Hand-over after the customer visit: four-wheel climbing car kit

The customer moulds small gears and toy parts. It wants its own teaching kit for schools: a chain-driven, battery-powered four-wheel car that pupils build and then send over obstacles. Straight running is enough; no remote control. Plan for 50,000 kits a year.

**What it must do**
- Get over a 50 mm step, such as a stack of books.
- Run at 0.2 m/s or more on a level floor.
- Let pupils try at least three different chassis postures, changed by hand without tools.
- Survive a child's hand pressing down on top with 50 N, and wheels held still with the power on.

**What it must fit**
- One AA cell (IEC LR6, at most 14.5 x 50.5 mm), 1.5 V, with a drive rated at 1 W.
- The size 130 brushed motor that the customer stocks: 25 mm long, 20.1 mm round, 15.1 mm across its flats, with a 2 mm shaft. On one cell it runs at about 7,000 rpm under load and stalls at 1.9 mN m.
- The school's storage tray, 270 x 125 x 135 mm inside, in any posture.
- No more than 220 g with the cell, because pupils carry it about and one cell has to lift it.

**Where it is used**
Indoors, on classroom floors and tables, by children of eight and over. The toy standard EN 71 applies, including its limits on lead.

**Cost and making**
The customer wants a works cost of at most EUR 5, without cell and box, and counts every extra mould against that. It has no metalworking, so metal items are bought to drawing and must stay simple. It has no gluing or plastic welding stations. One small bench does soldering and electrical work; everything else is bagged loose for the pupils, who have a screwdriver.

## Design

**What the step and the hand ask for**

1. *Lifting torque.* I size the drive at the 220 g limit. A 56 mm wheel that runs 10 mm off centre has a lever of up to 38 mm, so lifting the whole car takes 0.22 x 9.81 x 38 = 82 mN m.

2. *Hand load.* Of 50 N on top, each axle carries 25 N, about 83 mm from the middle of the car. That is 2.1 N m trying to flatten the chassis at each end.

**A car that folds on its own drive shaft**

3. *Two frames on one hinge.* A rigid chassis gives only one posture. Wheels with a radius of 50 mm would need 0.22 x 9.81 x 50 = 108 mN m to lift the car, more than this drive gives. I keep 56 mm wheels and let a front and a rear frame fold about a centre shaft.

4. *The hinge is the driving shaft.* Each axle stays 83.6 mm from the shaft in every posture, so the chains need no tensioner. A hinge only 10 mm away from the shaft could change that distance by 2 x 10 x sin 15° = 5.2 mm over a 30° swing. The chain has 1.1 mm of slack.

5. *One motor, two chains.* A second motor would double the 1.7 A stall current on one cell and add cost. The left chain drives the rear axle and the right chain the front. Each has 30 links of 7.6 mm pitch on two eight-tooth sprockets. The pull at stall is 102 / 9.93 = 10.3 N.

6. *Help at the edge.* Belly wheels of 35.2 mm diameter on the shaft ends take the edge of a step, and four saw teeth under each rail catch it. Each main wheel has sockets 0, 5 and 10 mm off centre, so pupils can make it a crank that lifts its corner in turn.

**Holding a posture without tools**

7. *A pin through an arch.* A friction clamp of 10 mm radius would need 2.1 / (0.3 x 0.010) = 700 N, too much for fingers. Instead, a yoke on the shaft carries an arch with three holes at each end, 15° apart and 33 mm from the shaft. A 3 x 16 mm steel rivet passes through a fork on each frame. It carries 25 x 83 / 33 = 63 N, or about 5 MPa on the arch's 4 mm thickness. A moulded leaf clicks into its groove and should let go at about 6 N.

8. *One yoke mould.* The cost aim decides this: the yoke is two identical halves, screwed together from opposite sides. Its legs turn on 6.2 mm journals of two acetal hinge brackets, clear of the rotating hexagon.

**Getting 82 mN m from a small motor**

9. *Three gear stages.* Two stages (8:40, 12:42) give 1.9 x 17.5 x 0.7 = 23 mN m, far too little. A third, 10:44, makes the ratio 77:1 and gives 1.9 x 77 x 0.7 = 102 mN m at stall. Speed is 7,000 / 77 = 91 rpm, or 0.27 m/s.

10. *Folded gears.* The tooth sums 12 + 42 and 10 + 44 are equal, so both pairs share one centre distance of 13.45 mm. The crown gear therefore runs loose on the same shaft that the final gear drives. The last tooth force is 102 / 11 = 9.3 N.

11. *One hexagon bar.* Both axles and the centre shaft are 3 mm hexagon bar. Wheels, sprockets and final gear take torque on its flats, with no pins or glue. The corners run in bought brass eyelets. With 13 N on a wheel 20.5 mm outside its eyelet, the axle sees 267 / 2.8 = 95 MPa in the full bar and 267 / 2.16 = 124 MPa in the shallow ring round its middle. The steel is unleaded because of EN 71.

**Cell and leads**

12. *All electrics on the front frame.* The cell lies across the deck, with the switch ahead of it and the motor below. Leads drop through the deck windows, and none crosses the hinge. The circuit is a single loop: cell, switch, motor. The switch is rated at 2 A, above the stall current.

**Width, from the middle outward**

13. The rails end at 27.1 mm, the chain runs at 33 mm, the wheel's face stands at 51 mm and its cap at 55 mm. The car is 110 mm wide.

**Making**

- Frames, yoke halves, wheels, belly wheels, sprockets, axle spacers, gearbox halves and cell holder: injection moulded ABS. The frames need a slide on each side for their cross holes. Gearbox halves, hinge brackets and cell holder need slides too.
- Gears, chain links, hinge brackets, spacer ring and bush: injection moulded acetal, because they slide or snap.
- Tyres: compression moulded natural rubber, stretched on.
- Hexagon shafts: sawn, chamfered, grooved and nickel plated. Idler shaft and setting rivets: cold formed from wire.
- Shaft sleeve: brass tube, sawn and broached. Contacts: headed brass. Cell spring: coiled wire.
- Bought: motor, switch, eyelets, solder tags, screws, silicone tube, cable tie and cell.

**Assembly and service**

1. On the bench, solder leads to the tags and the motor, rivet contacts and tags into the holder, crimp the spring on the minus contact, and press the pinion on the motor and the eyelets into frames, gearbox and hinge brackets.
2. Lay idler shaft, spacer, motor, centre shaft with sleeve and bush, and gears into the left gearbox half. Close it with three screws.
3. Screw switch and holder to the front frame, then the gearbox under it. Solder the two plus leads to the switch, twist and sleeve the minus lead, and tie them.
4. Slide on the hinge brackets and yoke halves, and screw the halves together. Pin the front frame. Screw on the rear frame and pin it.
5. Fit axles, sprockets and spacers. Lay each chain round its sprockets and snap it shut.
6. Stretch on the tyres, push on main and belly wheels until they click, then clip in the cell.

The cell lifts out from above, and wheels pull off by hand for another socket.

**Check against the brief**

- 50 mm step: to be tested. I expect it only with all four wheels on their 10 mm sockets, left opposed to right and rear to front, and a tyre friction of at least 0.65. With the cranks in line it needs 0.8 to 0.9. On centred wheels the target is missed: about 25 mm.
- 0.2 m/s: met by calculation, 0.27 m/s.
- Three postures without tools: met in number, with three holes for each frame. Whether a child's fingers can work the 6 N leaf is to be tested.
- 50 N on top: to be tested. The yoke's bridge sees at most 23 MPa and a hinge bracket's web about 33 MPa. The gearbox hangs on two screws, and 63 N acting 15 mm below their seats needs about 160 N of clamp in each.
- Wheels held still: missed. The last teeth see 9.3 / (3 x 0.5 x 0.4) = 16 MPa, which is still to be tested. There is no clutch or fuse, so a long stall heats the motor. Before release it needs a self-resetting thermal cut-out on the motor, which adds to the cost. A stall test has to set its temperature: low enough for the motor and the ABS round it, yet high enough to stay closed on a climb. Its seat on the motor and the way out for its leads have to be worked out too.
- AA cell, 1.5 V and 1 W: met, 1.5 x 0.66 = 1.0 W. The largest cell, 14.5 x 50.5 mm, has 14.8 mm of width and leaves the spring 2.6 mm. Rated output is 0.6 x 77 x 0.7 = 32 mN m, so climbing is short overload work.
- Size 130 motor: met; it lies trapped between the gearbox halves, in a bay of 25.4 x 20.3 x 15.2 mm.
- Tray: met. The worst length is 243 mm of 270, flattest with cranks outward. The worst height is 122 mm of 135, steepest with cranks down. The width is 110 mm of 125.
- 220 g: met on a budget of 176 g with the cell, even if the parts come out a tenth heavier.
- EN 71: to be tested. The rivet tips stand 3 and 4.9 mm out of the forks so that a finger can push them; they need a look, and rounder ends if they fail. The solder isn't chosen yet and must be lead-free; brass and coatings need a lead test.
- No metalworking: the seven metal items made to drawing are bought in. The shaft sleeve may not be simple enough: its hexagon leaves 0.25 mm of wall at the corners, so a supplier must confirm the broaching.
- No gluing or plastic welding: met; parts are screwed, snapped, pressed, crimped or riveted, and only the leads are soldered.
- One bench, the rest loose for the pupils: missed in part. The last plus lead can be soldered only after the gearbox is closed round the motor, so the bench builds as far as step 3 and the pupils start at step 4. Pressing in the pinion and eight eyelets isn't electrical work either; the customer has yet to be asked to allow it. Before release, a two-pole plug in the motor leads must replace the joints made after closing, so that pupils can build the gearbox too; it costs a little more. Its type and lead runs have to be worked out: it must carry the 1.7 A stall current, pass through the gearbox's 5.8 x 9.2 mm terminal window and lie in the 12 mm between gearbox and switch. The model still has the soldered leads, and neither this plug nor the thermal cut-out is in it yet.
- EUR 5: not costed. The 20 moulded shapes and all bought items must be priced before release. One motor, the shared yoke mould, four equal wheels and one bar section serve it.
- 50,000 a year: to be tested on the customer's moulds and at the bench. One worker there, with about 1,700 hours a year, has 1,700 x 60 / 50,000 = 2 minutes for each kit, but steps 1 to 3 hold 9 screws, 8 eyelets and 6 soldered joints. That leaves 5 s for each, so one worker is too few. The plug would move the gearbox to the pupils; the bench's remaining share must be timed to set the number of workers.

design.py (build123d, millimetres) builds the pieces and their assembly, and ends with product, the parts list, where each made piece names the folder of its shop programs. Its other words: bodies: what moves as one, the first standing still; joins: how the copies of a body hold; joints: a tree, each at 0 in the pose drawn; after: joints that move first; holds_by: the pair that keeps a setting, or hand, or load; lifted: off the floor for this move; stops: copies that meet at the end of a range; couples: gears, screws, belts and cables; followers: pushed along until they touch; rolls: how it runs on the floor; cables: drawn only; order: each copy with the way it comes from, and how far; show: about six seconds of the product at work; set: formed after fitting; comes_out: pulls right out; along: threaded on before the wire is fixed; in_place: wound, tied or threaded where it sits; limbs: a latch, tab or flap that bends as part of its piece; yearly: how many are made in a year; spec: the ratings, loads, sizes and flows of such a product; turn: leaves its place by turning; drives: what moves each axis. Part 1 of 2:

FILE: design.py
"""A chain-driven climbing car kit. The battery end is the front (-x), the left side is -y."""
from functools import cache
from math import acos, asin, atan2, cos, degrees, radians, sin, sqrt, tan

from build123d import *


DRAFT, CORE_DRAFT = 1, 0.6
LAND = 3  # the parallel length of a moulded seat
LEAN = tan(radians(DRAFT))
FOOT = (Align.CENTER, Align.CENTER, Align.MIN)
HANG = (Align.CENTER, Align.CENTER, Align.MAX)

# Chains and axles: two equal sprockets stand a whole number of pitches apart, with each pin in the middle of its eye.
# Pulled taut, each link grows by half of LINK_PLAY: 1.1 mm (1.3 %) of slack in each run.
PITCH = 7.6
SPROCKET_TEETH = 8
RUN_LINKS = 11
CHAIN_LINKS = 2 * RUN_LINKS + SPROCKET_TEETH
CHAIN_R = PITCH / 2 / sin(radians(180 / SPROCKET_TEETH))
CHAIN_Y = 33
ARM = RUN_LINKS * PITCH
TYRE_R = 28
RISE = 15
HINGE_Z = TYRE_R + RISE
DROOP = degrees(asin(RISE / ARM))
HALF_BASE = sqrt(ARM**2 - RISE**2)
HEX = 3  # hexagon bar, across flats
HEX_SOCKET = HEX + 0.1  # slides on, and carries the torque on its flats
HEX_CLEAR = 3.6  # a round bore that clears its corners
AXLE_LENGTH = 97
CENTRE_SHAFT_LENGTH = 101.6
SHAFT_CHAMFER = 0.4
GROOVE_D, GROOVE_WIDTH, GROOVE_Y = 2.4, 1.2, 42  # a wheel's barb catches on this ring groove's outer wall
MARK_D = 2.8  # the ring round the middle of an axle
FRONT_PHASE, REAR_PHASE, CENTRE_PHASE = -7.5, 7.5, -7.5

# Chain link
LINK_HEIGHT, LINK_EYE_D, LINK_PLATE, LINK_GAP, LINK_SIDE_PLAY = 3.8, 4.4, 1, 5, 0.1
LINK_JOG = (3, 4.4)
RUNG_D, LINK_PIN_D, LINK_PIN_SPAN = 2.2, 1.7, 9.8
LINK_PLAY, LINK_THROAT = 0.2, 1.4  # the pin snaps through the throat and turns freely in the eye
LINK_EYE_BORE = LINK_PIN_D + LINK_PLAY

# Brass eyelet, a tubular rivet 4 x 0.25: the hexagon's corners run in it.
EYELET_BORE, EYELET_D, EYELET_LENGTH, EYELET_FLANGE, EYELET_LIP = 3.5, 4, 3.5, 5.5, 0.3
EYELET_SEAT = EYELET_D - 0.05

# Thread-forming screws
SCREW_CLEAR, SCREW_PILOT, SMALL_PILOT = 3.2, 2.4, 1.6

# Yoke and its arch
YOKE_TILT = 5
ARCH_R, ARCH_RIM, ARCH_HALF, ARCH_WEB, ARCH_END = 38, 1.3, 2.6, 1.2, 62
ARCH_SOFFIT = (14, 26)
SETTING_R, SETTING_FIRST, SETTING_STEP = 33, 26, 15
SETTINGS = [SETTING_FIRST + k * SETTING_STEP for k in range(3)]
FRONT_HOLE, REAR_HOLE = 0, 1
RING_D, RING_HALF = 6.2, 2
YOKE_SCREW = (7.8, 32.5)
YOKE_BOSS_D, YOKE_HEAD_BOSS, YOKE_PILOT_BOSS = 6, 2, 8
BLOCK_HALF, BLOCK_SOCKET = 4.3, 2.7
POST_HALF, POST_EYE, BRIDGE_UNDER, BRIDGE_TOP = 3.6, 5.3, 23.9, 28.3
LEG_IN, LEG_OUT = 22.8, 27

# Setting rivet: a fingertip pushes its tip in flush, which lifts its head 3 mm or more for a grip.
RIVET_D, RIVET_HEAD_D, RIVET_HEAD, RIVET_EDGE = 3, 5.5, 1, 0.4
RIVET_LENGTH = 16  # its tip stands out of the left cheek
RIVET_HOLE, RIVET_PULL, RIVET_OUT = RIVET_D + 0.15, 12, 22
RIVET_NECK_D, RIVET_NECK = 2.5, (2.4, 3.55)  # rolled groove, measured from the head
# The top of the eye under the rivet's head is a leaf; its nose clicks into the groove and lets go at about 6 N
LEAF, LEAF_ROOT, LEAF_SLIT = 1, -0.3, 0.9
NOSE_R, NOSE_HALF, NOSE_RAMP, NOSE_LAND = 1.22, 0.6, 0.35, 0.35

# Frames: x runs from the hinge to the axle, z square to the deck.
FRONT_SLOPE, FRONT_TOP = 21, 22.3
REAR_SLOPE, REAR_TOP = 24.5, 25.5
RAIL_OUT, RAIL_IN, RAIL_DEPTH = 27.1, 25.3, 11
RAIL_START, RAIL_NOSE, HEEL_PLAY = -1, 12.5, 0.2
DECK, PLATFORM, FLOOR = 1.8, 2.8, 1.6
PLATFORM_START, KNEE, RAMP_END = 48, 65, 75.5
WINDOW_EDGE = 25
SAW_PITCH, SAW_DEPTH, FRONT_SAW, REAR_SAW = 5, 4.3, 41.5, 34.5
AXLE_BOSS_R, AXLE_BOSS_IN = 3.7, 23.5
LIP_RIB_STEP = 12
TROUGH_SLOT = (-3, 3.8, 19.5, 23)
PEG_D, PEG_Y, PEG_SEAT = 6, 18.5, 7.3
FRONT_PEG, FRONT_PEG_HEIGHT, REAR_PEG, REAR_PEG_HEIGHT = 5.3, 5.4, 6.8, 3.9
WELL_DEPTH, WELL_IN, WELL_END = 2.8, 15, 10.4
CHEEK_IN, CHEEK_OUT, CHEEK_THIN, CHEEK_SHOULDER, EYE_R = 2.8, 6.5, 4.6, 4.5, 3.6
SWITCH_X, SWITCH_HOLES, SWITCH_TRAVEL, SWITCH_BOSS = 60.5, 15, 3, 12.5
HOLDER_X, HOLDER_SCREW_Y = 36.3, 18

# Hinge bracket of the rear frame: it runs on an eyelet, and its journal carries the yoke's leg clear of the turning shaft
BRACKET_HUB_R, BRACKET_HALF, BRACKET_WEB = 3.6, 2.1, 1.7
JOURNAL_D, JOURNAL_PLAY = 6.2, 0.2
BRACKET_FOOT, BRACKET_FOOT_HALF, BRACKET_CLAMPED = 4, 4.4, 2

# Main wheel and tyre
WHEEL_Y = 51
RIM_R, RIM_WALL, RIM_WIDTH, WHEEL_PLATE = 24, 1.5, 6.8, 1.6
TAB_R, TAB, OUTER_TAB_ANGLE, INNER_TAB_ANGLE = 26, 1.2, 14, 32
SPOKES, SPOKE_WIDTH, WINDOW_IN, WINDOW_OUT, WINDOW_CORNER, DIMPLE_R = 6, 7.2, 12.5, 21.2, 0.8, 21.2
CRANK_THROWS, SOCKET_D, SOCKET_END, SOCKET_FLOOR = (0, 5, 10), 6, 10.8, 2.4
SPINNER_HEIGHT, RIB_AT_HUB, RIB_AT_RIM = 4, 6, 3.4
FIN_START = 1  # the spinner's fins stop short of the axis, and stand 1 mm apart there
TYRE_SECTION = 4.6  # soft rubber of about 50 Shore A, stretched 2 % over the rim
# Two ribs and a sprung tongue grip the bar in each wheel socket. The tongue's barb clicks into the shaft's groove,
# and holds about 12 N by itself on the thinnest bar or with the ribs worn
WHEEL_SOCKET, SOCKET_GRIP, GRIP_RIB_R, GRIP_LENGTH = HEX + 0.06, 0.05, 0.4, 4
TONGUE_HALF, TONGUE_SLIT, TONGUE_LENGTH = 0.7, 1, 6.4
BARB, BARB_HALF = 0.25, 0.45  # small enough to strip off the core pin

# Belly wheel
BELLY_Y = 53.3
BELLY_R, BELLY_FACE_R, BELLY_BEAD, BELLY_BEAD_DEPTH, BELLY_PLATE = 17.6, 13.8, 2.2, 3.6, 1.8
BELLY_SOCKETS = [(0, 5), (0, -5), (0, 11.5), (0, -11.5), (8.2, 0), (-8.2, 0)]
BELLY_SOCKET_D, BELLY_SOCKET_END = 6, BELLY_Y - WHEEL_Y + SOCKET_END  # its end keeps the sprocket in line

# Sprocket and axle spacer
SPROCKET_TIP_R, SPROCKET_WIDTH, SPROCKET_HUB_D = 12, 4.5, 8
HUB_IN, HUB_OUT = RAIL_OUT + EYELET_LIP + 0.2, WHEEL_Y - SOCKET_END - 0.1

# Gear train 8:40, 12:42, 10:44 = 77:1
MODULE, PRESSURE_ANGLE, BACKLASH = 0.5, 20, 0.08
PINION_TEETH, CROWN_TEETH, CROWN_PINION_TEETH, DOUBLE_TEETH, DOUBLE_PINION_TEETH, FINAL_TEETH = 8, 40, 12, 42, 10, 44
PINION_SHIFT, SECOND_SHIFT, THIRD_SHIFT = 0.3, 0.55, 0.5
RATIO = CROWN_TEETH / PINION_TEETH * DOUBLE_TEETH / CROWN_PINION_TEETH * FINAL_TEETH / DOUBLE_PINION_TEETH
CENTRES = MODULE * (CROWN_PINION_TEETH + DOUBLE_TEETH) / 2 - 0.05  # the play in the bores opens it under load
IDLER_ANGLE, IDLER_D, IDLER_LENGTH, IDLER_CHAMFER = 36, 3, 28, 0.3
PINION_START, PINION_LENGTH = 2.5, 5
MOTOR_ROOM, GEAR_ROOM = 7.6, 14.2
# Heights in the gear stack, from the gearbox's joint face toward the right side
# The tooth force seats the crown gear on the final gear's hub, and that on the right wall. They are drawn so, at the full depth of mesh.
FINAL_HUB, FINAL_WIDTH, CROWN_LENGTH, END_PLAY = 3.5, 3, 16.2, 0.3
FINAL_START = CROWN_END = GEAR_ROOM - FINAL_HUB
CROWN_HUB, CROWN_TIP, CROWN_ROOT, CROWN_BACK = CROWN_END - CROWN_LENGTH, 1.7, 2.8, 4
CROWN_FACE, CROWN_PLAY = (9.6, 10.6), 0.12
DOUBLE_START, DOUBLE_STEP, DOUBLE_END = 8.2, 10.2, 14
SLEEVE_D, SLEEVE_HEX, SLEEVE_LENGTH = 4, HEX + 0.03, CROWN_LENGTH - 0.4
SPACER_D, SPACER_LENGTH = 4.8, 6.5
BUSH_D, BUSH_LENGTH = 6, MOTOR_ROOM + CROWN_HUB - END_PLAY

# Motor of size 130; the winding is taken as FA-130RA-2270
MOTOR_D, MOTOR_FLATS, MOTOR_LENGTH = 20.1, 15.1, 25
MOTOR_NOSE, MOTOR_TAIL, MOTOR_SHAFT = (6.15, 1.7), (10, 2.3), (2, 10)
MOTOR_ANGLE, MOTOR_FACE = 9, 15
MOTOR_RATED, MOTOR_RPM, GEAR_EFFICIENCY = 0.0006, 7000, 0.7
MOTOR_STALL = 0.0019  # on one AA cell, which sags to 1.15 V at the motor

# Gearbox: x forward along the deck, y square to it
JOINT_Y, BOX_WALL = -2, 1.4
FINAL_ROOM_R, DOUBLE_ROOM_R = 11.7, 11.1
BAY_FRONT, BAY_REAR, BAY_HALF = MOTOR_FACE - 0.2, MOTOR_FACE + MOTOR_LENGTH + 0.2, MOTOR_D / 2 + 0.1
WING, WING_HEEL, WING_Y, WING_RIB = (14, 30.5, -1, 20), (8.8, 11), 24.6, 23
BEARING_Y, BEARING_BOSS_D = 15.7, 6.6
EAR, EAR_Y, SPOT_D, SPOT_DEPTH = (1.4, 9.4, 9.6, 15.4), 22.4, 6.2, 0.4
# Case screws, each with the side of its head. The low one comes from the left, so that its boss stays within the belly wheels.
CASE_SCREWS = [((-8.2, -12), -1), ((-3.5, 15.9), 1), ((42.8, 14), 1)]
CASE_BOSS_R, CASE_HEAD_BOSS, CASE_PILOT_BOSS = 3, 4, 8.8

# Cell holder for an AA cell (IEC LR6)
HOLDER_LENGTH, HOLDER_WIDTH, HOLDER_HEIGHT, HOLDER_END, HOLDER_FLOOR, HOLDER_SIDE = 59, 17.2, 14.8, 2, 1.5, 7.5
HOLDER_ROOM, CLIP_LENGTH, CLIP_HEIGHT = 15, 20, 13.2
LIP_LENGTH, LIP_GAP, LIP_Z = 14, 12.7, 12.3  # the lips overlap the smallest LR6 by 0.5 a side
CELL_D, CELL_LENGTH = 14.3, 50.3
CELL_Z = HOLDER_FLOOR + CELL_D / 2 + 0.05
RECESS_D, RECESS_DEPTH = 7.4, 0.8
LEAD_HOLE, LEAD_HOLE_D = (5.4, 3.1), 2.2
CONTACT_SHANK, CONTACT_BORE, CONTACT_HEAD, CONTACT_NUB, CONTACT_TAIL = 2.5, 1.9, (5.6, 0.3), (4.26, 0.6), (3.6, 0.35)
TAG, TAG_EYE_D, TAG_ARM = 0.25, 2.4, Vector(0, LEAD_HOLE[0], LEAD_HOLE[1] - CELL_Z)
CONTACT_SEAT = HOLDER_LENGTH / 2 - HOLDER_END - 0.1 - TAG
CONTACT_GRIP = HOLDER_LENGTH / 2 - RECESS_DEPTH - CONTACT_SEAT
SPRING_D, SPRING_WIRE, SPRING_COILS, SPRING_FREE = 5, 0.4, 3, 7
CRIMP_D, CRIMP_HEIGHT = SPRING_D - 0.06, 0.5  # inside of a contact's rim, closed on the spring's end turn
SPRING_FITTED = 2 * (CONTACT_SEAT - CONTACT_HEAD[1]) - CONTACT_NUB[1] - CELL_LENGTH
LEAD_D = 1


def polar(r, angle):
    return (r * cos(radians(angle)), r * sin(radians(angle)))


def both_sides(half):
    """A half outline on the +y side, closed by its mirror image."""
    return [*half, *((x, -y) for x, y in reversed(half))]


def outline(points, radius=0, plane=Plane.XY):
    turning = sum(a[0] * b[1] - a[1] * b[0] for a, b in zip(points, [*points[1:], points[0]]))
    with BuildSketch(plane) as sketch:
        Polygon(*(points if turning > 0 else points[::-1]), align=None)
        if radius:
            fillet(sketch.vertices(), radius)
    return sketch.sketch


def panel(x0, x1, y0, y1, z=0, radius=0):
    return outline([(x0, y0), (x1, y0), (x1, y1), (x0, y1)], radius, Plane.XY.offset(z))


def disc(d, z=0, at=(0, 0)):
    with BuildSketch(Plane.XY.offset(z)) as sketch:
        with Locations(at):
            Circle(d / 2)
    return sketch.sketch


def hexagon(flats, z=0, at=(0, 0)):
    with BuildSketch(Plane.XY.offset(z)) as sketch:
        with Locations(at):
            RegularPolygon(flats / 2, 6, major_radius=False)
    return sketch.sketch


def across(profile, y0, y1, z, narrows=1):
    """A side profile carried from y0 to y1. Both ends have draft from height z: it narrows upward (1) or downward (-1)."""
    low, high = z - 30, z + 30
    lean = 30 * LEAN * narrows
    with BuildPart() as slab:
        extrude(profile, 100, both=True)
        extrude(outline([(y0 - lean, low), (y1 + lean, low), (y1 - lean, high), (y0 + lean, high)], plane=Plane.YZ), 150, both=True, mode=Mode.INTERSECT)
    return slab.part


def core_pin(d, foot, tip, at=(0, 0), land=0):
    """A round hole cored from z = foot: it narrows with draft to the size d, which it keeps for the land that ends at z = tip."""
    length = tip - foot - land
    with BuildPart() as pin:
        with Locations((*at, foot)):
            Cone(d / 2 + length * tan(radians(CORE_DRAFT)), d / 2, length, align=FOOT)
        if land:
            extrude(disc(d, tip, at), -land)
    return pin.part


def hex_socket(mouth, depth, beyond=0):
    """A socket for the hexagon bar that opens downward at z = mouth, with its lead-in. It is narrowest at that depth."""
    waist, flare = mouth + depth, 2 * tan(radians(CORE_DRAFT))
    with BuildPart() as socket:
        loft([hexagon(HEX_SOCKET + depth * flare, mouth), hexagon(HEX_SOCKET, waist)])
        if beyond:
            loft([hexagon(HEX_SOCKET, waist), hexagon(HEX_SOCKET + beyond * flare, waist + beyond)])
        with Locations((0, 0, mouth)):
            Cone(2.1, 1.5, 0.6, align=FOOT)
    return socket.part


def wheel_socket(depth):
    """The core of a wheel's socket, with its mouth at z = 0: the hexagon with two ribs, and two slits that free the tongue on its +y flat."""
    slope, catch = tan(radians(CORE_DRAFT)), GROOVE_Y - WHEEL_Y + SOCKET_END - 0.05
    root = HEX / 2 - SOCKET_GRIP
    face = root + (depth - catch) * slope
    barb = [(face + 0.1, catch - 1.3), (face - BARB, catch - 0.5), (face - BARB, catch - 0.15), (face, catch), (face + 0.1, catch)]
    with BuildPart() as core:
        loft([hexagon(WHEEL_SOCKET + 2 * depth * slope), hexagon(WHEEL_SOCKET, depth)])
        extrude(outline([(HEX, 0), (root + depth * slope, 0), (root, depth), (HEX, depth)], plane=Plane.YZ), TONGUE_HALF, both=True, mode=Mode.SUBTRACT)
        with Locations((0, 0, depth)), PolarLocations(root + GRIP_RIB_R, 2, 210, 240):
            Cylinder(GRIP_RIB_R, GRIP_LENGTH, align=HANG, mode=Mode.SUBTRACT)
        Cone(2.1, 1.5, 0.6, align=FOOT)
        extrude(outline(barb, plane=Plane.YZ), BARB_HALF, both=True, mode=Mode.SUBTRACT)
        for side in (-1, 1):
            slit = panel(*sorted((side * (TONGUE_HALF - 0.07), side * (TONGUE_HALF + TONGUE_SLIT))), 1, SOCKET_D / 2 + 0.6)
            extrude(slit, TONGUE_LENGTH, taper=CORE_DRAFT)
    return core.part


def gear_outline(teeth, shift, z=0):
    """Involute teeth, the first on +x."""
    pressure = radians(PRESSURE_ANGLE)
    pitch_r = MODULE * teeth / 2
    base_r, root_r, tip_r = pitch_r * cos(pressure), pitch_r + MODULE * (shift - 1.25), pitch_r + MODULE * (shift + (1 if shift < 0 else 0.85))
    thickness = MODULE * (radians(90) + 2 * shift * tan(pressure)) - BACKLASH

    def half_angle(r):
        roll = acos(min(base_r / r, 1))
        return degrees(thickness / (2 * pitch_r) + tan(pressure) - pressure - tan(roll) + roll)

    start_r = max(base_r, root_r)
    radii = (start_r, (start_r + tip_r) / 2, tip_r)
    with BuildSketch(Plane.XY.offset(z)) as sketch:
        with BuildLine():
            for k in range(teeth):
                middle, step = 360 * k / teeth, 360 / teeth
                for side in (-1, 1):
                    ThreePointArc(*(polar(r, middle + side * half_angle(r)) for r in radii))
                    if start_r > root_r:
                        Line(*(polar(r, middle + side * half_angle(root_r)) for r in (root_r, start_r)))
                Line(*(polar(tip_r, middle + side * half_angle(tip_r)) for side in (-1, 1)))
                Line(polar(root_r, middle + half_angle(root_r)), polar(root_r, middle + step - half_angle(root_r)))
        make_face()
    return sketch.sketch


# ---------------------------------------------------------------- frames

def axle_place(slope):
    return polar(ARM, slope - DROOP)


def eye_place(front):
    """The fork's eye in its frame: it lies on the arch hole that the frame is pinned in."""
    angle = SETTINGS[FRONT_HOLE] + YOKE_TILT - FRONT_SLOPE if front else SETTINGS[REAR_HOLE] - YOKE_TILT - REAR_SLOPE
    return polar(SETTING_R, 90 - angle)


def frame_sizes(front):
    """Deck height, rail bottom, axle x and axle z."""
    top = FRONT_TOP if front else REAR_TOP
    return (top, top - RAIL_DEPTH, *axle_place(FRONT_SLOPE if front else REAR_SLOPE))


def rail_underside(front):
    """The rail's lower edge from heel to nose. The heel is cut back so that it meets the yoke's leg just past the flattest setting."""
    top, bottom, axle_x, _ = frame_sizes(front)
    eye_x, eye_z = eye_place(front)
    swing = radians(SETTING_FIRST) - atan2(eye_x, eye_z)
    leg = POST_HALF - LEG_IN * LEAN + HEEL_PLAY
    nose = axle_x + RAIL_NOSE
    return [(RAIL_START, (leg - RAIL_START * cos(swing)) / sin(swing)), ((leg - bottom * sin(swing)) / cos(swing), bottom), (nose - 5.5, bottom), (nose, bottom + 4)]


def room_under_deck(front):
    top, bottom, axle_x, _ = frame_sizes(front)
    wall = RAIL_START + DECK + 0.3
    profile = [(wall - 0.15, bottom - 2), (wall, top - DECK), (PLATFORM_START - 1, top - DECK), (PLATFORM_START, top - PLATFORM), (KNEE, top - PLATFORM), (RAMP_END - 1.4, bottom),
               (RAMP_END - 0.4, bottom - 1), (axle_x + 5, bottom - 1), (axle_x + 10, bottom + 3.6), (axle_x + 10.5, top + 1), (axle_x + 16, top + 1), (axle_x + 16.3, bottom - 2)]
    return across(outline(profile, plane=Plane.XZ), -RAIL_IN, RAIL_IN, bottom)


def room_over_deck(front):
    top, bottom, axle_x, _ = frame_sizes(front)
    profile = [(KNEE - 1, top + 1), (RAMP_END, bottom + FLOOR), (axle_x + 5.2, bottom + FLOOR), (axle_x + 8.4, bottom + 4.6), (axle_x + 8.9, top - 2), (axle_x + 10.8, top - 2), (axle_x + 10.9, top + 1)]
    return across(outline(profile, plane=Plane.XZ), -RAIL_IN + 0.2, RAIL_IN - 0.2, bottom, -1)


def wall_notches(front):
    """The front frame's end wall gives way to the gearbox; the rear one's clocks the two hinge brackets"""
    bottom = frame_sizes(front)[1]
    middles, half, height = ((0,), WELL_IN - 1.1, RAIL_DEPTH - DECK) if front else ((-PEG_Y, PEG_Y), BRACKET_FOOT_HALF + 0.2, RAIL_DEPTH - PEG_SEAT + 0.1)
    with BuildPart() as notches:
        for y in middles:
            extrude(panel(RAIL_START - 4, RAIL_START + DECK + 0.6, y - half, y + half, bottom - 1), height + 1, taper=DRAFT)
    return notches.part


def deck_windows(front):
    """Half outlines of the windows on the centre line, and outlines of those on the +y side."""
    middle = [[(14, 8.6), (29.5, 4.6)], [(69.5, 6.5), (78.5, 11.5)]]
    sides = [[(14, 17.4), (29.5, 13), (29.5, WINDOW_EDGE), (14, WINDOW_EDGE)],
             [(48.5, WINDOW_EDGE), (48.5, 20.5), (55, 13.6), (65.5, 13.6), (76.5, 22), (76.5, WINDOW_EDGE)]]
    middle.append([(42, 12), (46, 12), (52.5, 6), (57.5, 6)] if front else [(42, 12), (45, 12), (50.5, 6.5)])
    return middle, sides


def cheek_profile(front):
    top = frame_sizes(front)[0]
    eye_x, eye_z = eye_place(front)
    shoulder = eye_z - CHEEK_SHOULDER
    with BuildSketch(Plane.XZ) as sketch:
        with BuildLine():
            left, right = (Vector(eye_x, eye_z) + polar(EYE_R, a) for a in (160, 20))
            Polyline(right, (WELL_END, shoulder), (WELL_END + 0.2, top - 1), (RAIL_START + 0.4, top - 1), (RAIL_START + 0.6, shoulder), left)
            ThreePointArc(left, (eye_x, eye_z + EYE_R), right)
        make_face()
    return sketch.sketch


def eye_plane(front):
    """On the fork's axis: x along the frame, y up from the deck, z toward the right of the front frame and the left of the rear one."""
    eye_x, eye_z = eye_place(front)
    return Plane((eye_x, 0, eye_z), (1, 0, 0), (0, -1, 0))


def leaf_relief(front):
    """The window under the leaf and the slit at its free end, cored through the right cheek"""
    inner, slit = EYE_R - LEAF, NOSE_HALF + LEAF_SLIT
    side = 1 if front else -1
    bend = Vector(polar(inner, 160))
    flank = Vector(RAIL_START + 0.6 - eye_place(front)[0], -CHEEK_SHOULDER) - polar(EYE_R, 160)
    root = bend + flank * ((LEAF_ROOT - bend.Y) / flank.Y)
    tip = (NOSE_HALF, sqrt(inner**2 - NOSE_HALF**2))
    with BuildSketch(eye_plane(front).offset(side * (CHEEK_IN - 0.5))) as sketch:
        with BuildLine():
            Polyline(bend, root, (slit, LEAF_ROOT), (slit, EYE_R + 0.5), (NOSE_HALF, EYE_R + 0.5), tip)
            ThreePointArc(tip, polar(inner, 120), bend)
        make_face()
    with BuildPart() as relief:
        extrude(sketch.sketch, side * (CHEEK_OUT - CHEEK_IN + 1), taper=-CORE_DRAFT)
    return relief.part


def leaf_nose(front):
    """Hangs from the leaf's end into the rivet's way, with a long ramp for the rivet's tip and one of 45 degrees for its groove"""
    eye_x, eye_z = eye_place(front)
    side, start, top = -1 if front else 1, CHEEK_IN + 0.1, EYE_R - LEAF / 2
    heel = start + NOSE_RAMP + NOSE_LAND
    profile = [(start, top), (start, NOSE_R + NOSE_RAMP), (start + NOSE_RAMP, NOSE_R), (heel, NOSE_R), (heel + 1.5 * (top - NOSE_R), top)]
    with BuildPart() as nose:
        extrude(outline([(side * y, eye_z + z) for y, z in profile], plane=Plane.YZ.offset(eye_x)), NOSE_HALF - 0.1, both=True)
    return nose.part


def axle_boss_profile(front):
    _, bottom, axle_x, axle_z = frame_sizes(front)
    with BuildSketch(Plane.XZ) as sketch:
        with BuildLine():
            left, right = (Vector(axle_x, axle_z) + polar(AXLE_BOSS_R, a) for a in (177, 3))
            Polyline(right, (axle_x + AXLE_BOSS_R + 0.2, bottom + 1), (axle_x - AXLE_BOSS_R - 0.2, bottom + 1), left)
            ThreePointArc(left, (axle_x, axle_z + AXLE_BOSS_R), right)
        make_face()
    return sketch.sketch


def frame_bores(front):
    """The cross holes as (x, z, diameter, from y, to y): two eyelet seats, and the rivet's way through both cheeks."""
    _, _, axle_x, axle_z = frame_sizes(front)
    return [bore for side in (-1, 1) for bore in ((axle_x, axle_z, EYELET_SEAT, side * (AXLE_BOSS_IN - 0.5), side * (RAIL_OUT + 1)),
                                                  (*eye_place(front), RIVET_HOLE, side * (CHEEK_IN - 0.5), side * (CHEEK_OUT + 0.5)))]


def frame(front):
    """What both frames share: rails with saw teeth, windowed deck, axle trough, fork and screw pegs."""
    top, bottom, axle_x, _ = frame_sizes(front)
    peg_x, peg_height = (FRONT_PEG, FRONT_PEG_HEIGHT) if front else (REAR_PEG, REAR_PEG_HEIGHT)
    middle_windows, side_windows = deck_windows(front)
    with BuildPart() as part:
        # Rails, deck, ramp and trough
        add(across(outline([*rail_underside(front), (axle_x + RAIL_NOSE - 0.2, top), (RAIL_START + 0.2, top)], plane=Plane.XZ), -RAIL_OUT, RAIL_OUT, bottom))
        add(room_under_deck(front), mode=Mode.SUBTRACT)
        add(room_over_deck(front), mode=Mode.SUBTRACT)
        add(wall_notches(front), mode=Mode.SUBTRACT)
        for k in (-1, 0, 1):
            rib = [(axle_x + 3.4, bottom + 1), (axle_x + 6, bottom + 1), (axle_x + 9.2, bottom + 4), (axle_x + 9.2, top - 3.5), (axle_x + 7.2, top - 3.8), (axle_x + 5.4, top - 5), (axle_x + 4.1, top - 7)]
            add(across(outline(rib, plane=Plane.XZ), k * LIP_RIB_STEP - 0.65, k * LIP_RIB_STEP + 0.65, bottom))
        for side in (-1, 1):
            span = lambda a, b: sorted((side * a, side * b))
            add(across(axle_boss_profile(front), *span(AXLE_BOSS_IN, RAIL_IN + 1), bottom))
            extrude(panel(axle_x + TROUGH_SLOT[0], axle_x + TROUGH_SLOT[1], *span(*TROUGH_SLOT[2:]), bottom + FLOOR), -FLOOR, taper=DRAFT, mode=Mode.SUBTRACT)
            # Saw teeth that catch the edge of a step
            for k in range(4):
                tip = (FRONT_SAW if front else REAR_SAW) + k * SAW_PITCH
                loft([panel(tip - (4.4 if k == 0 else 3.1), tip + 1.3, *span(RAIL_IN, RAIL_OUT), bottom), panel(tip - 0.5, tip + 0.4, *span(RAIL_IN + 0.15, RAIL_OUT - 0.15), bottom - SAW_DEPTH)])
            # Corner well with the peg that takes a screw from below
            extrude(panel(RAIL_START + 1, WELL_END + 1.4, *span(WELL_IN - 1.2, RAIL_IN + 0.5), top - WELL_DEPTH - FLOOR), WELL_DEPTH + 1)
            extrude(panel(RAIL_START + 1.6, WELL_END, *span(WELL_IN + 0.2, WINDOW_EDGE), top - WELL_DEPTH), WELL_DEPTH, mode=Mode.SUBTRACT)
            with Locations((peg_x, side * PEG_Y, top - WELL_DEPTH)):
                Cone(PEG_D / 2 + 0.05, PEG_D / 2 - 0.1, WELL_DEPTH + peg_height - 1, align=FOOT)
            with Locations((peg_x, side * PEG_Y, top + peg_height - 1)):
                Cone(PEG_D / 2 - 0.1, PEG_D / 2 - 1, 1, align=FOOT)
            with Locations((peg_x, side * PEG_Y, top - PEG_SEAT)):
                Cone(PEG_D / 2 - 0.05, PEG_D / 2, PEG_SEAT - WELL_DEPTH - 1, align=FOOT)
                Cone(SCREW_PILOT / 2 + 0.05, SCREW_PILOT / 2 - 0.05, PEG_SEAT + peg_height - 1.6, align=FOOT, mode=Mode.SUBTRACT)
                Cone(SCREW_PILOT / 2 + 0.4, SCREW_PILOT / 2, 0.4, align=FOOT, mode=Mode.SUBTRACT)
            # Fork cheek, braced by two gussets with a window between them
            cheek = CHEEK_THIN if not front and side < 0 else CHEEK_OUT
            add(across(cheek_profile(front), *span(CHEEK_IN - 0.15, cheek + 0.1), top))
            for x in (RAIL_START + 1.4, WELL_END - 0.9):
                loft([panel(x - 0.8, x + 0.8, *span(cheek - 0.5, WELL_IN), top), panel(x - 0.65, x + 0.65, *span(cheek - 0.5, cheek + 0.1), eye_place(front)[1] - CHEEK_SHOULDER - 0.2)])
            extrude(panel(RAIL_START + 2.3, WELL_END - 1.8, *span(cheek + 0.3, WELL_IN - 1.4), top - DECK), DECK, mode=Mode.SUBTRACT)
            for window in side_windows:
                extrude(outline([(x, side * y) for x, y in window], 1, Plane.XY.offset(top + 0.5)), -RAIL_DEPTH - 1, taper=DRAFT, mode=Mode.SUBTRACT)
        for window in middle_windows:
            extrude(outline(both_sides(window), 1, Plane.XY.offset(top + 0.5)), -RAIL_DEPTH - 1, taper=DRAFT, mode=Mode.SUBTRACT)
        with Locations(*((x, side * y, top) for x, y in ((51.5, 11), (46.5, 16.5)) for side in (-1, 1))):
            Cylinder(0.75, 1, align=HANG, mode=Mode.SUBTRACT)
        for x, z, d, y0, y1 in frame_bores(front):
            with Locations(Plane.XZ.offset(-(y0 + y1) / 2)), Locations((x, z)):
                Cylinder(d / 2, abs(y1 - y0), mode=Mode.SUBTRACT)
        add(leaf_relief(front), mode=Mode.SUBTRACT)
        add(leaf_nose(front))
    return part.part


@cache
def make_front_frame():
    top = FRONT_TOP
    with BuildPart() as part:
        add(frame(True))
        for side in (-1, 1):
            # Rib that locates the cell holder
            edge = HOLDER_X + HOLDER_WIDTH / 2 + 0.1
            extrude(panel(edge, edge + 1.4, *sorted((side * 19, side * WINDOW_EDGE)), top), 2.2, taper=5)
        # Bosses for the screws of switch and holder
        for x, y, d, depth, pilot in ((SWITCH_X, SWITCH_HOLES / 2, 4.2, SWITCH_BOSS, 9), (HOLDER_X, HOLDER_SCREW_Y, 4.6, 6.4, 5.4)):
            with Locations((x, y, top), (x, -y, top)):
                Cone(d / 2 - depth * LEAN, d / 2, depth, align=HANG)
                Cone(SMALL_PILOT / 2 - 0.06, SMALL_PILOT / 2 + 0.04, pilot, align=HANG, mode=Mode.SUBTRACT)
        fillet([e for e in part.edges().filter_by(GeomType.CIRCLE) if (e.arc_center - (SWITCH_X, e.arc_center.Y, top - SWITCH_BOSS)).length < 0.01], 0.8)
        # Notch for the body of a miniature slide switch, 11 x 5.4
        extrude(panel(SWITCH_X - 4, SWITCH_X + 3, -5.75, 5.75, top), -8, taper=CORE_DRAFT, mode=Mode.SUBTRACT)
    return part.part


@cache
def make_rear_frame():
    top = REAR_TOP
    with BuildPart() as part:
        add(frame(False))
        for side in (-1, 1):
            extrude(panel(35.5, 43, side * 20 - 0.8, side * 20 + 0.8, top), 2.8, taper=3)
        # Upright tab on the platform
        extrude(panel(53, 59.5, -1.1, 1.1, top), 6.2, taper=DRAFT)
    return part.part


def bracket_profile():
    seat = REAR_TOP - PEG_SEAT
    with BuildSketch() as sketch:
        Circle(BRACKET_HUB_R - 0.1)
        Polygon((-2.8, 0), (3.2, 0), (3.6, seat), (RAIL_START, seat), align=None)
    return sketch.sketch


def bracket_bore():
    """The eyelet's seat at the inner end; from there the bore widens toward the sprocket."""
    with BuildPart() as bore:
        add(core_pin(EYELET_SEAT, PEG_Y - HUB_IN + 0.1, BRACKET_HALF, land=EYELET_LENGTH), rotation=(180, 0, 0))
    return bore.part


@cache
def make_hinge_bracket():
    """Hangs the rear frame on the centre shaft on the left; z runs outward"""
    seat, shoulder, end = REAR_TOP - PEG_SEAT, LEG_IN - PEG_Y - 0.1, HUB_IN - PEG_Y - 0.1
    with BuildPart() as part:
        extrude(bracket_profile(), BRACKET_WEB, both=True)
        for length in (-BRACKET_HALF, shoulder):
            extrude(disc(2 * BRACKET_HUB_R), length, taper=DRAFT)
        with Locations((0, 0, shoulder)):
            Cone(JOURNAL_D / 2, JOURNAL_D / 2 - (end - shoulder) * tan(radians(CORE_DRAFT)), end - shoulder, align=FOOT)
        chamfer(part.edges().filter_by(GeomType.CIRCLE).sort_by(Axis.Z)[-1], 0.3)
        extrude(panel(0.2, REAR_PEG + BRACKET_FOOT_HALF, seat - BRACKET_FOOT, seat), BRACKET_FOOT_HALF, both=True, taper=CORE_DRAFT)
        add(bracket_bore(), mode=Mode.SUBTRACT)
        with Locations((0, 0, -BRACKET_HALF)):
            Cone(EYELET_SEAT / 2 + 0.3, EYELET_SEAT / 2 - 0.1, 0.4, align=FOOT, mode=Mode.SUBTRACT)
        with Locations(Plane.XZ.offset(BRACKET_FOOT - seat)), Locations((REAR_PEG, 0)):
            CounterBoreHole(SCREW_CLEAR / 2, SPOT_D / 2, BRACKET_FOOT - BRACKET_CLAMPED, BRACKET_FOOT)
    return part.part


@cache
def make_right_hinge_bracket():
    with BuildPart() as part:
        add(make_hinge_bracket())
        mirror(about=Plane.XY, mode=Mode.REPLACE)
    return part.part


# ---------------------------------------------------------------- yoke

def arch_point(r, angle):
    return polar(r, 90 - angle)


def post():
    """Bridge and leg as one drafted body, before the room under the bridge is taken out."""
    with BuildPart() as part:
        with BuildSketch():
            Circle(POST_EYE)
            Rectangle(2 * POST_HALF, BRIDGE_TOP, align=(Align.CENTER, Align.MIN))
        extrude(amount=LEG_OUT, taper=DRAFT)
    return part.part


def block_socket():
    with BuildPart() as part:
        extrude(panel(-BLOCK_SOCKET, BLOCK_SOCKET, BRIDGE_TOP - 1, ARCH_R + 3), BLOCK_SOCKET, taper=DRAFT)
    return part.part


@cache
def make_yoke_half():
    """One leg and half the thickness of the arch; z runs outward from the joint face."""
    holes = [arch_point(SETTING_R, side * angle) for side in (-1, 1) for angle in SETTINGS]
    screw_x, screw_y = YOKE_SCREW
    with BuildPart() as part:
        add(post())
        under = BRIDGE_UNDER - LEG_IN * LEAN
        room = [(-8, 0), (BRIDGE_UNDER, 0), (under, LEG_IN - 1.2), (under - 1.2, LEG_IN), (-8, LEG_IN)]
        extrude(outline(room, plane=Plane.YZ), 8, both=True, mode=Mode.SUBTRACT)
        extrude(outline([(BRIDGE_TOP, LEG_OUT - 1.2), (BRIDGE_TOP, LEG_OUT), (BRIDGE_TOP - 1.2, LEG_OUT)], plane=Plane.YZ), 8, both=True, mode=Mode.SUBTRACT)
        extrude(panel(-1.6, 1.6, 6.2, 20.5, LEG_IN), 2.4, mode=Mode.SUBTRACT)  # coring
        # The leg's eye sits on the hinge bracket's journal
        add(core_pin(JOURNAL_D + JOURNAL_PLAY / 2, LEG_IN, LEG_OUT), mode=Mode.SUBTRACT)
        with Locations((0, 0, LEG_IN)):
            Cone(JOURNAL_D / 2 + 0.35, JOURNAL_D / 2, 0.35, align=FOOT, mode=Mode.SUBTRACT)
        # Arch: web, rim and a ring round each setting hole
        with BuildSketch():
            with BuildLine():
                edge = [ARCH_SOFFIT, arch_point(SETTING_R - 3.3, 42), arch_point(SETTING_R - 2.8, SETTINGS[-1]), arch_point(SETTING_R + 0.5, ARCH_END - 0.8), arch_point(ARCH_R, ARCH_END)]
                Polyline(*((-x, y) for x, y in reversed(edge)), *edge)
                ThreePointArc(arch_point(ARCH_R, -ARCH_END), (0, ARCH_R), arch_point(ARCH_R, ARCH_END))
            make_face()
        extrude(amount=ARCH_WEB)
        with BuildSketch():
            with BuildLine():
                for r in (ARCH_R, ARCH_R - ARCH_RIM):
                    ThreePointArc(arch_point(r, -ARCH_END), (0, r), arch_point(r, ARCH_END))
                for side in (-1, 1):
                    Line(arch_point(ARCH_R, side * ARCH_END), arch_point(ARCH_R - ARCH_RIM, side * ARCH_END))
            make_face()
        extrude(amount=ARCH_HALF)
        with Locations(*holes):
            Cylinder(RING_D / 2, RING_HALF, align=FOOT)
            Cylinder(RIVET_HOLE / 2, RING_HALF, align=FOOT, mode=Mode.SUBTRACT)
        # Centre block with its square socket, and the gusset on the bridge
        extrude(panel(-BLOCK_HALF, BLOCK_HALF, ARCH_SOFFIT[1], ARCH_R + 0.1), BLOCK_HALF, taper=DRAFT)
        add(block_socket(), mode=Mode.SUBTRACT)
        loft([panel(-1.3, 1.3, BRIDGE_TOP - 1, BRIDGE_TOP + 7.2, BLOCK_HALF - 0.5), panel(-0.9, 0.9, BRIDGE_TOP - 1, BRIDGE_TOP - 0.3, LEG_IN - 0.5)])
        # A screw passes through one boss into the closed boss of the other half
        with Locations((-screw_x, screw_y)):
            Cylinder(YOKE_BOSS_D / 2, YOKE_HEAD_BOSS, align=FOOT)
            Cylinder(SCREW_CLEAR / 2, YOKE_HEAD_BOSS, align=FOOT, mode=Mode.SUBTRACT)
        extrude(disc(YOKE_BOSS_D, 0, YOKE_SCREW), YOKE_PILOT_BOSS, taper=DRAFT)
        fillet(part.edges().filter_by(GeomType.CIRCLE).filter_by_position(Axis.Z, YOKE_PILOT_BOSS - 0.01, YOKE_PILOT_BOSS + 0.01), 1.5)
        with Locations(YOKE_SCREW):
            Cone(SCREW_PILOT / 2 + 0.04, SCREW_PILOT / 2 - 0.04, YOKE_PILOT_BOSS - 1.3, align=FOOT, mode=Mode.SUBTRACT)
    return part.part


@cache
def make_setting_rivet():
    near, far = RIVET_NECK
    with BuildPart() as part:
        Cylinder(RIVET_D / 2, RIVET_LENGTH, align=HANG)
        chamfer(part.edges().sort_by(Axis.Z)[0], RIVET_EDGE)
        revolve(outline([(RIVET_D, -near), (RIVET_NECK_D / 2, -near), (RIVET_NECK_D / 2, -far), (RIVET_D, -far)], plane=Plane.XZ), Axis.Z, mode=Mode.SUBTRACT)
        Cylinder(RIVET_HEAD_D / 2, RIVET_HEAD, align=FOOT)
        fillet(part.edges().sort_by(Axis.Z)[-1], RIVET_EDGE)
    return part.part


# ---------------------------------------------------------------- gearbox

def along_motor(s, h=0):
    """A point s along the motor's axis from the centre shaft, h above it."""
    return (s * cos(radians(MOTOR_ANGLE)) - h * sin(radians(MOTOR_ANGLE)), s * sin(radians(MOTOR_ANGLE)) + h * cos(radians(MOTOR_ANGLE)))


def box_depth(side, y):
    """From the joint face out to the distance y from the car's middle; side is 1 on the right, -1 on the left."""
    return y - side * JOINT_Y


def box_shape(side, points, radius=0, z=0):
    return outline([(side * x, y) for x, y in points], radius, Plane.XY.offset(z))


def motor_shape(side, s0, s1, h0, h1, radius=0, z=0):
    return box_shape(side, [along_motor(s, h) for s, h in ((s0, h0), (s1, h0), (s1, h1), (s0, h1))], radius, z)


def gear_room(side, wall):
    with BuildSketch() as sketch:
        Circle(FINAL_ROOM_R + wall)
        with Locations(polar(CENTRES, 90 - side * (90 - IDLER_ANGLE))):
            Circle(DOUBLE_ROOM_R + wall)
    return sketch.sketch


def gearbox_rooms(side):
    """The rooms for gears and motor, and the hollows of the wing with a rib that bears on the motor's flat."""
    x0, x1, y0, y1 = WING
    low, high = y0 + BOX_WALL, y1 - BOX_WALL
    with BuildPart() as rooms:
        extrude(gear_room(side, 0), GEAR_ROOM if side > 0 else MOTOR_ROOM, taper=CORE_DRAFT)
        if side < 0:
            (x, y), _ = CASE_SCREWS[0]
            with Locations((-x, y)):
                Cone(SPOT_D / 2 + 1.2, SPOT_D / 2 + 1.3, MOTOR_ROOM, align=FOOT, mode=Mode.SUBTRACT)
        extrude(motor_shape(side, BAY_FRONT, BAY_REAR, -BAY_HALF, BAY_HALF), MOTOR_ROOM, taper=DRAFT)
        for a, b, c in ((WING_HEEL[0] + BOX_WALL, x0 - 1, 5), (x0 + BOX_WALL, WING_RIB - 0.5, high), (WING_RIB + 0.5, x1 - BOX_WALL, high)):
            extrude(box_shape(side, [(a, low), (b, low), (b, c), (a, c)]), box_depth(side, WING_Y) - BOX_WALL, taper=0.6)
        extrude(box_shape(side, [(WING_RIB - 1, low), (WING_RIB + 1, low), (WING_RIB + 1, high), (WING_RIB - 1, high)]), MOTOR_ROOM, taper=0.6)
    return rooms.part


def motor_seats(side):
    """Seats for the nose and tail bosses of the 130 motor."""
    with BuildPart() as seats:
        for s, d, length in ((BAY_FRONT - 0.6, MOTOR_NOSE[0], 2), (BAY_REAR + 2.5, MOTOR_TAIL[0], 6)):
            x, y = along_motor(s)
            with Locations(Plane((side * x, y, 0), z_dir=(side * x, y, 0))):
                Cylinder(d / 2 + 0.05, length)
    return seats.part


def gearbox_bores(side):
    """The eyelet's seat, the blind hole that shuts in the idler shaft, and the holes for the case screws."""
    right = side > 0
    idler = polar(CENTRES, 90 - side * (90 - IDLER_ANGLE))
    with BuildPart() as bores:
        add(core_pin(EYELET_SEAT, GEAR_ROOM if right else MOTOR_ROOM, box_depth(side, BEARING_Y), land=LAND))
        add(core_pin(IDLER_D + 0.05, GEAR_ROOM if right else -2, box_depth(side, IDLER_LENGTH / 2 + 0.15), idler))
        add(core_pin(IDLER_D - 1, box_depth(side, IDLER_LENGTH / 2), box_depth(side, WING_Y) - BOX_WALL, idler))
        for (x, y), head in CASE_SCREWS:
            add(core_pin(SCREW_CLEAR, 0, CASE_HEAD_BOSS, (side * x, y)) if head == side else core_pin(SCREW_PILOT - 0.05, 0, CASE_PILOT_BOSS, (side * x, y)))
    return bores.part

def gearbox_half(side):
    """A half shell, z outward from the joint face: rooms for gears and motor, the wing under the deck, and the ear that a screw holds to the frame."""
    idler = polar(CENTRES, 90 - side * (90 - IDLER_ANGLE))
    gears = GEAR_ROOM if side > 0 else MOTOR_ROOM
    front, rear, half = BAY_FRONT, BAY_REAR, BAY_HALF
    tail = rear + MOTOR_TAIL[1]
    wing, mount = box_depth(side, WING_Y), box_depth(side, PEG_Y)
    x0, x1, y0, y1 = WING
    with BuildPart() as part:
        extrude(gear_room(side, BOX_WALL), gears + BOX_WALL + 0.1, taper=DRAFT)
        extrude(motor_shape(side, front - BOX_WALL - 2, tail, -half - BOX_WALL, half + BOX_WALL, 2), MOTOR_ROOM + BOX_WALL, taper=DRAFT)
        for start, top in ((x0, y1), WING_HEEL):
            extrude(box_shape(side, [(start, y0), (x1, y0), (x1, top), (start, top)], 1), wing, taper=DRAFT)
        extrude(box_shape(side, [(EAR[0], EAR[2]), (EAR[1], EAR[2]), (EAR[1], EAR[3]), (EAR[0], EAR[3])], z=gears + 1), box_depth(side, EAR_Y) - gears - 1, taper=0.6)
        extrude(disc(BEARING_BOSS_D, gears + 1), box_depth(side, BEARING_Y) - gears - 1, taper=DRAFT)
        extrude(disc(5.8, gears + 1, idler), box_depth(side, IDLER_LENGTH / 2 + 1.4) - gears - 1, taper=DRAFT)
        for (x, y), head in CASE_SCREWS:
            boss = Vector(side * x, y)
            with BuildSketch():
                SlotCenterPoint(boss - boss.normalized() * 1.5, boss, 2 * CASE_BOSS_R)
            extrude(amount=CASE_HEAD_BOSS if head == side else CASE_PILOT_BOSS, taper=DRAFT)
            if head == side:
                with Locations((side * x, y, CASE_HEAD_BOSS)):
                    Cone(SPOT_D / 2, SPOT_D / 2 + 0.1, MOTOR_ROOM, align=FOOT, mode=Mode.SUBTRACT)
        add(gearbox_rooms(side), mode=Mode.SUBTRACT)
        if side < 0:
            # Wall for the motor's nose and post for the idler shaft
            extrude(motor_shape(side, front - 1.2, front + 0.1, -half - 0.3, half + 0.3, z=MOTOR_ROOM), -MOTOR_ROOM, taper=0.6)
            with Locations((*idler, MOTOR_ROOM)):
                Cone(SPACER_D / 2 + 0.05, SPACER_D / 2 + 0.2, MOTOR_ROOM + DOUBLE_START - SPACER_LENGTH - 0.2, align=HANG)
        else:
            # Window for the motor's terminals
            extrude(motor_shape(side, rear - 6, rear - 0.2, -4.6, 4.6, z=MOTOR_ROOM), BOX_WALL, mode=Mode.SUBTRACT)
        add(motor_seats(side), mode=Mode.SUBTRACT)
        add(gearbox_bores(side), mode=Mode.SUBTRACT)
        # Dowels
        with Locations(*((side * x, y) for x, y in (along_motor((rear + tail) / 2, h) for h in (-8, 8)))):
            if side > 0:
                Cone(0.4, 0.5, 1.5, align=HANG)
            else:
                Cylinder(0.55, 2, align=FOOT, mode=Mode.SUBTRACT)
        # Screw hole in the ear, with seats for the frame's boss and the screw's head
        with Locations(Plane.XZ.offset(-(EAR[2] + EAR[3]) / 2)), Locations((side * FRONT_PEG, mount)):
            Cylinder(SCREW_CLEAR / 2, 8, mode=Mode.SUBTRACT)
            with Locations(*((0, 0, way * ((EAR[3] - EAR[2]) / 2 - SPOT_DEPTH + 0.5)) for way in (-1, 1))):
                Cylinder(SPOT_D / 2, 1, mode=Mode.SUBTRACT)
        # Sunk panel and vent in the wing's face
        extrude(box_shape(side, [(21, 5.5), (x1 - 1.6, 5.5), (x1 - 1.6, y1 - 2), (21, y1 - 2)], z=wing - 0.3), 0.3, mode=Mode.SUBTRACT)
        extrude(disc(2.8, wing - BOX_WALL, (side * 26.3, 2.4)), BOX_WALL, mode=Mode.SUBTRACT)
    return part.part


@cache
def make_gearbox_left():
    return gearbox_half(-1)


@cache
def make_gearbox_right():
    return gearbox_half(1)


@cache
def make_pinion():
    with BuildPart() as part:
        extrude(gear_outline(PINION_TEETH, PINION_SHIFT), PINION_LENGTH)
        Cylinder(MOTOR_SHAFT[0] / 2 - 0.025, PINION_LENGTH, align=FOOT, mode=Mode.SUBTRACT)
        Cone(1.15, 0.85, 0.3, align=FOOT, mode=Mode.SUBTRACT)
    return part.part


@cache
def make_crown_gear():
    inner, outer = CROWN_FACE
    with BuildPart() as part:
        extrude(disc(2 * outer + 0.1, CROWN_ROOT), CROWN_BACK - CROWN_ROOT)
        extrude(disc(BUSH_D + 0.2, CROWN_ROOT), CROWN_HUB - CROWN_ROOT, taper=CORE_DRAFT)
        extrude(gear_outline(CROWN_PINION_TEETH, SECOND_SHIFT, CROWN_BACK), CROWN_END - CROWN_BACK)
        tooth = loft([panel(inner, outer, -0.55, 0.55, CROWN_ROOT), panel(inner + 0.05, outer - 0.05, -0.2, 0.2, CROWN_TIP)], mode=Mode.PRIVATE)
        with PolarLocations(0, CROWN_TEETH):
            add(tooth)
        extrude(disc(SLEEVE_D + CROWN_PLAY, CROWN_HUB), CROWN_LENGTH, mode=Mode.SUBTRACT)
        with Locations((0, 0, CROWN_HUB)):
            Cone(SLEEVE_D / 2 + 0.3, SLEEVE_D / 2, 0.3, align=FOOT, mode=Mode.SUBTRACT)
    return part.part


@cache
def make_double_gear():
    with BuildPart() as part:
        extrude(gear_outline(DOUBLE_TEETH, -SECOND_SHIFT, DOUBLE_START), DOUBLE_STEP - DOUBLE_START)
        extrude(gear_outline(DOUBLE_PINION_TEETH, THIRD_SHIFT, DOUBLE_STEP), DOUBLE_END - DOUBLE_STEP)
        with BuildSketch(Plane.XY.offset(DOUBLE_START)):
            Circle(8.2)
            Circle(3, mode=Mode.SUBTRACT)
        extrude(amount=0.6, mode=Mode.SUBTRACT)
        Cylinder(IDLER_D / 2 + 0.05, DOUBLE_END, align=FOOT, mode=Mode.SUBTRACT)
        with Locations((0, 0, DOUBLE_START)):
            Cone(IDLER_D / 2 + 0.3, IDLER_D / 2, 0.3, align=FOOT, mode=Mode.SUBTRACT)
    return part.part


@cache
def make_final_gear():
    with BuildPart() as part:
        extrude(gear_outline(FINAL_TEETH, -THIRD_SHIFT, FINAL_START + 0.2), FINAL_WIDTH)
        extrude(disc(17, FINAL_START + 0.2), 0.7, mode=Mode.SUBTRACT)
        extrude(disc(17, FINAL_START + 0.2 + FINAL_WIDTH), -0.7, mode=Mode.SUBTRACT)
        extrude(disc(6.6, FINAL_START), FINAL_HUB)
        add(hex_socket(FINAL_START, FINAL_HUB), mode=Mode.SUBTRACT)
    return part.part


def ring(d, bore, length):
    """A moulded distance ring, drafted outside and in."""
    with BuildPart() as part:
        Cone(d / 2, d / 2 - length * LEAN * 0.6, length, align=FOOT)
        Cone(bore / 2 + length * LEAN * 0.6, bore / 2, length, align=FOOT, mode=Mode.SUBTRACT)
    return part.part


@cache
def make_spacer_ring():
    return ring(SPACER_D + 0.2, IDLER_D + 0.1, SPACER_LENGTH)


@cache
def make_bush():
    return ring(BUSH_D, HEX_CLEAR, BUSH_LENGTH)


@cache
def make_axle_spacer():
    return ring(SOCKET_D + 0.4, HEX_CLEAR, HUB_OUT - HUB_IN)


@cache
def make_shaft_sleeve():
    """A round journal for the crown gear. It slides on the hexagon either way round, and lies shut in between bush and final gear."""
    with BuildPart() as part:
        Cylinder(SLEEVE_D / 2, SLEEVE_LENGTH)
        extrude(hexagon(SLEEVE_HEX), SLEEVE_LENGTH, both=True, mode=Mode.SUBTRACT)
    return part.part


@cache
def make_idler_shaft():
    with BuildPart() as part:
        Cylinder(IDLER_D / 2, IDLER_LENGTH)
        chamfer(part.edges().filter_by(GeomType.CIRCLE), IDLER_CHAMFER)
    return part.part


def hex_shaft(length, marked=False):
    corner, end = HEX / 2 / cos(radians(30)), length / 2
    tip = corner - SHAFT_CHAMFER
    grooves = [(side * (GROOVE_Y - GROOVE_WIDTH / 2), GROOVE_D) for side in (-1, 1)] + [(0, MARK_D)] * marked
    with BuildPart() as part:
        extrude(hexagon(HEX), end, both=True)
        revolve(outline([(0, -end), (tip, -end), (tip + 1, 1 - end), (tip + 1, end - 1), (tip, end), (0, end)], plane=Plane.XZ), Axis.Z, mode=Mode.INTERSECT)
        for z, d in grooves:
            with BuildSketch(Plane.XY.offset(z)):
                Circle(HEX)
                Circle(d / 2, mode=Mode.SUBTRACT)
            extrude(amount=GROOVE_WIDTH / 2, both=True, mode=Mode.SUBTRACT)
    return part.part


@cache
def make_axle():
    return hex_shaft(AXLE_LENGTH, marked=True)


@cache
def make_centre_shaft():
    return hex_shaft(CENTRE_SHAFT_LENGTH)


# ---------------------------------------------------------------- wheels and chains

def sector(profile, middle, angle):
    """A radial profile swept through an angle about the wheel's axis."""
    with BuildPart() as part:
        revolve(outline(profile, plane=Plane.XZ.rotated((0, 0, middle - angle / 2))), Axis.Z, angle)
    return part.part


@cache
def make_wheel():
    """z runs outward, 0 at the outer face. Staggered tabs hold the tyre; three sockets give three crank throws."""
    inner = RIM_R - RIM_WALL
    step = 360 / SPOKES
    with BuildPart() as part:
        revolve(outline([(0, 0), (RIM_R - 0.1, 0), (RIM_R, -RIM_WIDTH), (inner + 0.1, -RIM_WIDTH), (inner, -WHEEL_PLATE), (0, -WHEEL_PLATE)], plane=Plane.XZ), Axis.Z)
        with BuildSketch() as windows:
            Circle(WINDOW_OUT)
            RegularPolygon(WINDOW_IN, SPOKES, major_radius=False, mode=Mode.SUBTRACT)
            with PolarLocations(RIM_R / 2, SPOKES):
                Rectangle(RIM_R, SPOKE_WIDTH, mode=Mode.SUBTRACT)
            fillet(windows.vertices(), WINDOW_CORNER)
        extrude(amount=-WHEEL_PLATE, mode=Mode.SUBTRACT)
        rib = across(outline([(1.5, -1), (inner + 0.5, -1), (inner + 0.5, -RIB_AT_RIM), (1.5, -RIB_AT_HUB)], plane=Plane.XZ), -0.7, 0.7, -WHEEL_PLATE, -1)
        with PolarLocations(0, SPOKES):
            add(rib)
            add(sector([(inner + 0.5, 0), (TAB_R, 0), (TAB_R, -TAB), (RIM_R + 0.15, -TAB), (RIM_R + 0.05, -RIM_WIDTH), (inner + 0.5, -RIM_WIDTH)], 0, OUTER_TAB_ANGLE))
            add(sector([(inner + 0.5, TAB - RIM_WIDTH), (TAB_R - 0.3, TAB - RIM_WIDTH), (TAB_R - 0.3, -RIM_WIDTH), (inner + 0.5, -RIM_WIDTH)], step / 2, INNER_TAB_ANGLE))
        with PolarLocations(DIMPLE_R, SPOKES):
            Cylinder(0.8, 0.7, align=HANG, mode=Mode.SUBTRACT)
        # Spinner: three fins, a ring and three arcs
        with BuildSketch():
            Circle(5.2)
            Circle(4, mode=Mode.SUBTRACT)
        extrude(amount=2.4)
        fin = across(outline([(FIN_START, 0), (7.4, 0), (5.4, SPINNER_HEIGHT), (FIN_START + 0.1, SPINNER_HEIGHT)], plane=Plane.XZ), -0.65, 0.65, 0)
        with PolarLocations(0, 3):
            add(fin)
            add(sector([(7.6, 0), (8.8, 0), (8.7, 1), (7.7, 1)], 60, 66))
        with Locations(*((throw, 0, -WHEEL_PLATE) for throw in CRANK_THROWS)):
            Cone(SOCKET_D / 2 - 0.1, SOCKET_D / 2 + 0.1, SOCKET_END - WHEEL_PLATE, align=HANG)
        core = wheel_socket(SOCKET_END - SOCKET_FLOOR)
        with Locations(*((throw, 0, -SOCKET_END) for throw in CRANK_THROWS)):
            add(core, mode=Mode.SUBTRACT)
    return part.part


@cache
def make_tyre():
    with BuildPart() as part:
        Torus(TYRE_R - TYRE_SECTION / 2, TYRE_SECTION / 2)
    return part.part


@cache
def make_belly_wheel():
    """z runs outward, 0 at the outer face. The off-centre sockets make it a crank."""
    bead = BELLY_R - BELLY_BEAD
    back = -BELLY_BEAD_DEPTH - BELLY_BEAD
    with BuildPart() as part:
        with BuildSketch(Plane.XZ):
            with BuildLine():
                shoulder = (bead + 0.4, -BELLY_BEAD_DEPTH + sqrt(BELLY_BEAD**2 - 0.4**2))
                Polyline((bead, back), (bead - 0.9, back), (bead - 1.1, -BELLY_PLATE), (0, -BELLY_PLATE), (0, 0), (BELLY_FACE_R, 0), (bead + 0.2, -0.9), shoulder)
                ThreePointArc(shoulder, (BELLY_R, -BELLY_BEAD_DEPTH), (bead, back))
            make_face()
        revolve(axis=Axis.Z)
        # Cross of ribs inside, and the fine lines over them outside
        for turn in (0, 90):
            with Locations(Rot(0, 0, turn)):
                add(across(outline([(-bead, -BELLY_PLATE + 0.5), (bead, -BELLY_PLATE + 0.5), (bead, back + 1), (-bead, back + 1)], plane=Plane.XZ), -0.6, 0.6, -BELLY_PLATE, -1))
                Box(2 * BELLY_FACE_R - 1, 0.4, 0.2, align=HANG, mode=Mode.SUBTRACT)
        with Locations(*((x, y, -BELLY_PLATE) for x, y in [(0, 0), *BELLY_SOCKETS])):
            Cone(BELLY_SOCKET_D / 2 - 0.1, BELLY_SOCKET_D / 2 + 0.1, BELLY_SOCKET_END - BELLY_PLATE, align=HANG)
        core = wheel_socket(BELLY_SOCKET_END - SOCKET_FLOOR)
        with Locations(*((x, y, -BELLY_SOCKET_END) for x, y in [(0, 0), *BELLY_SOCKETS])):
            add(core, rotation=(0, 0, -60), mode=Mode.SUBTRACT)
        with Locations(*BELLY_SOCKETS):
            Cone(1.15, 1.2, 3, align=HANG, mode=Mode.SUBTRACT)
        Cone(0.65, 0.7, 3, align=HANG, mode=Mode.SUBTRACT)
    return part.part
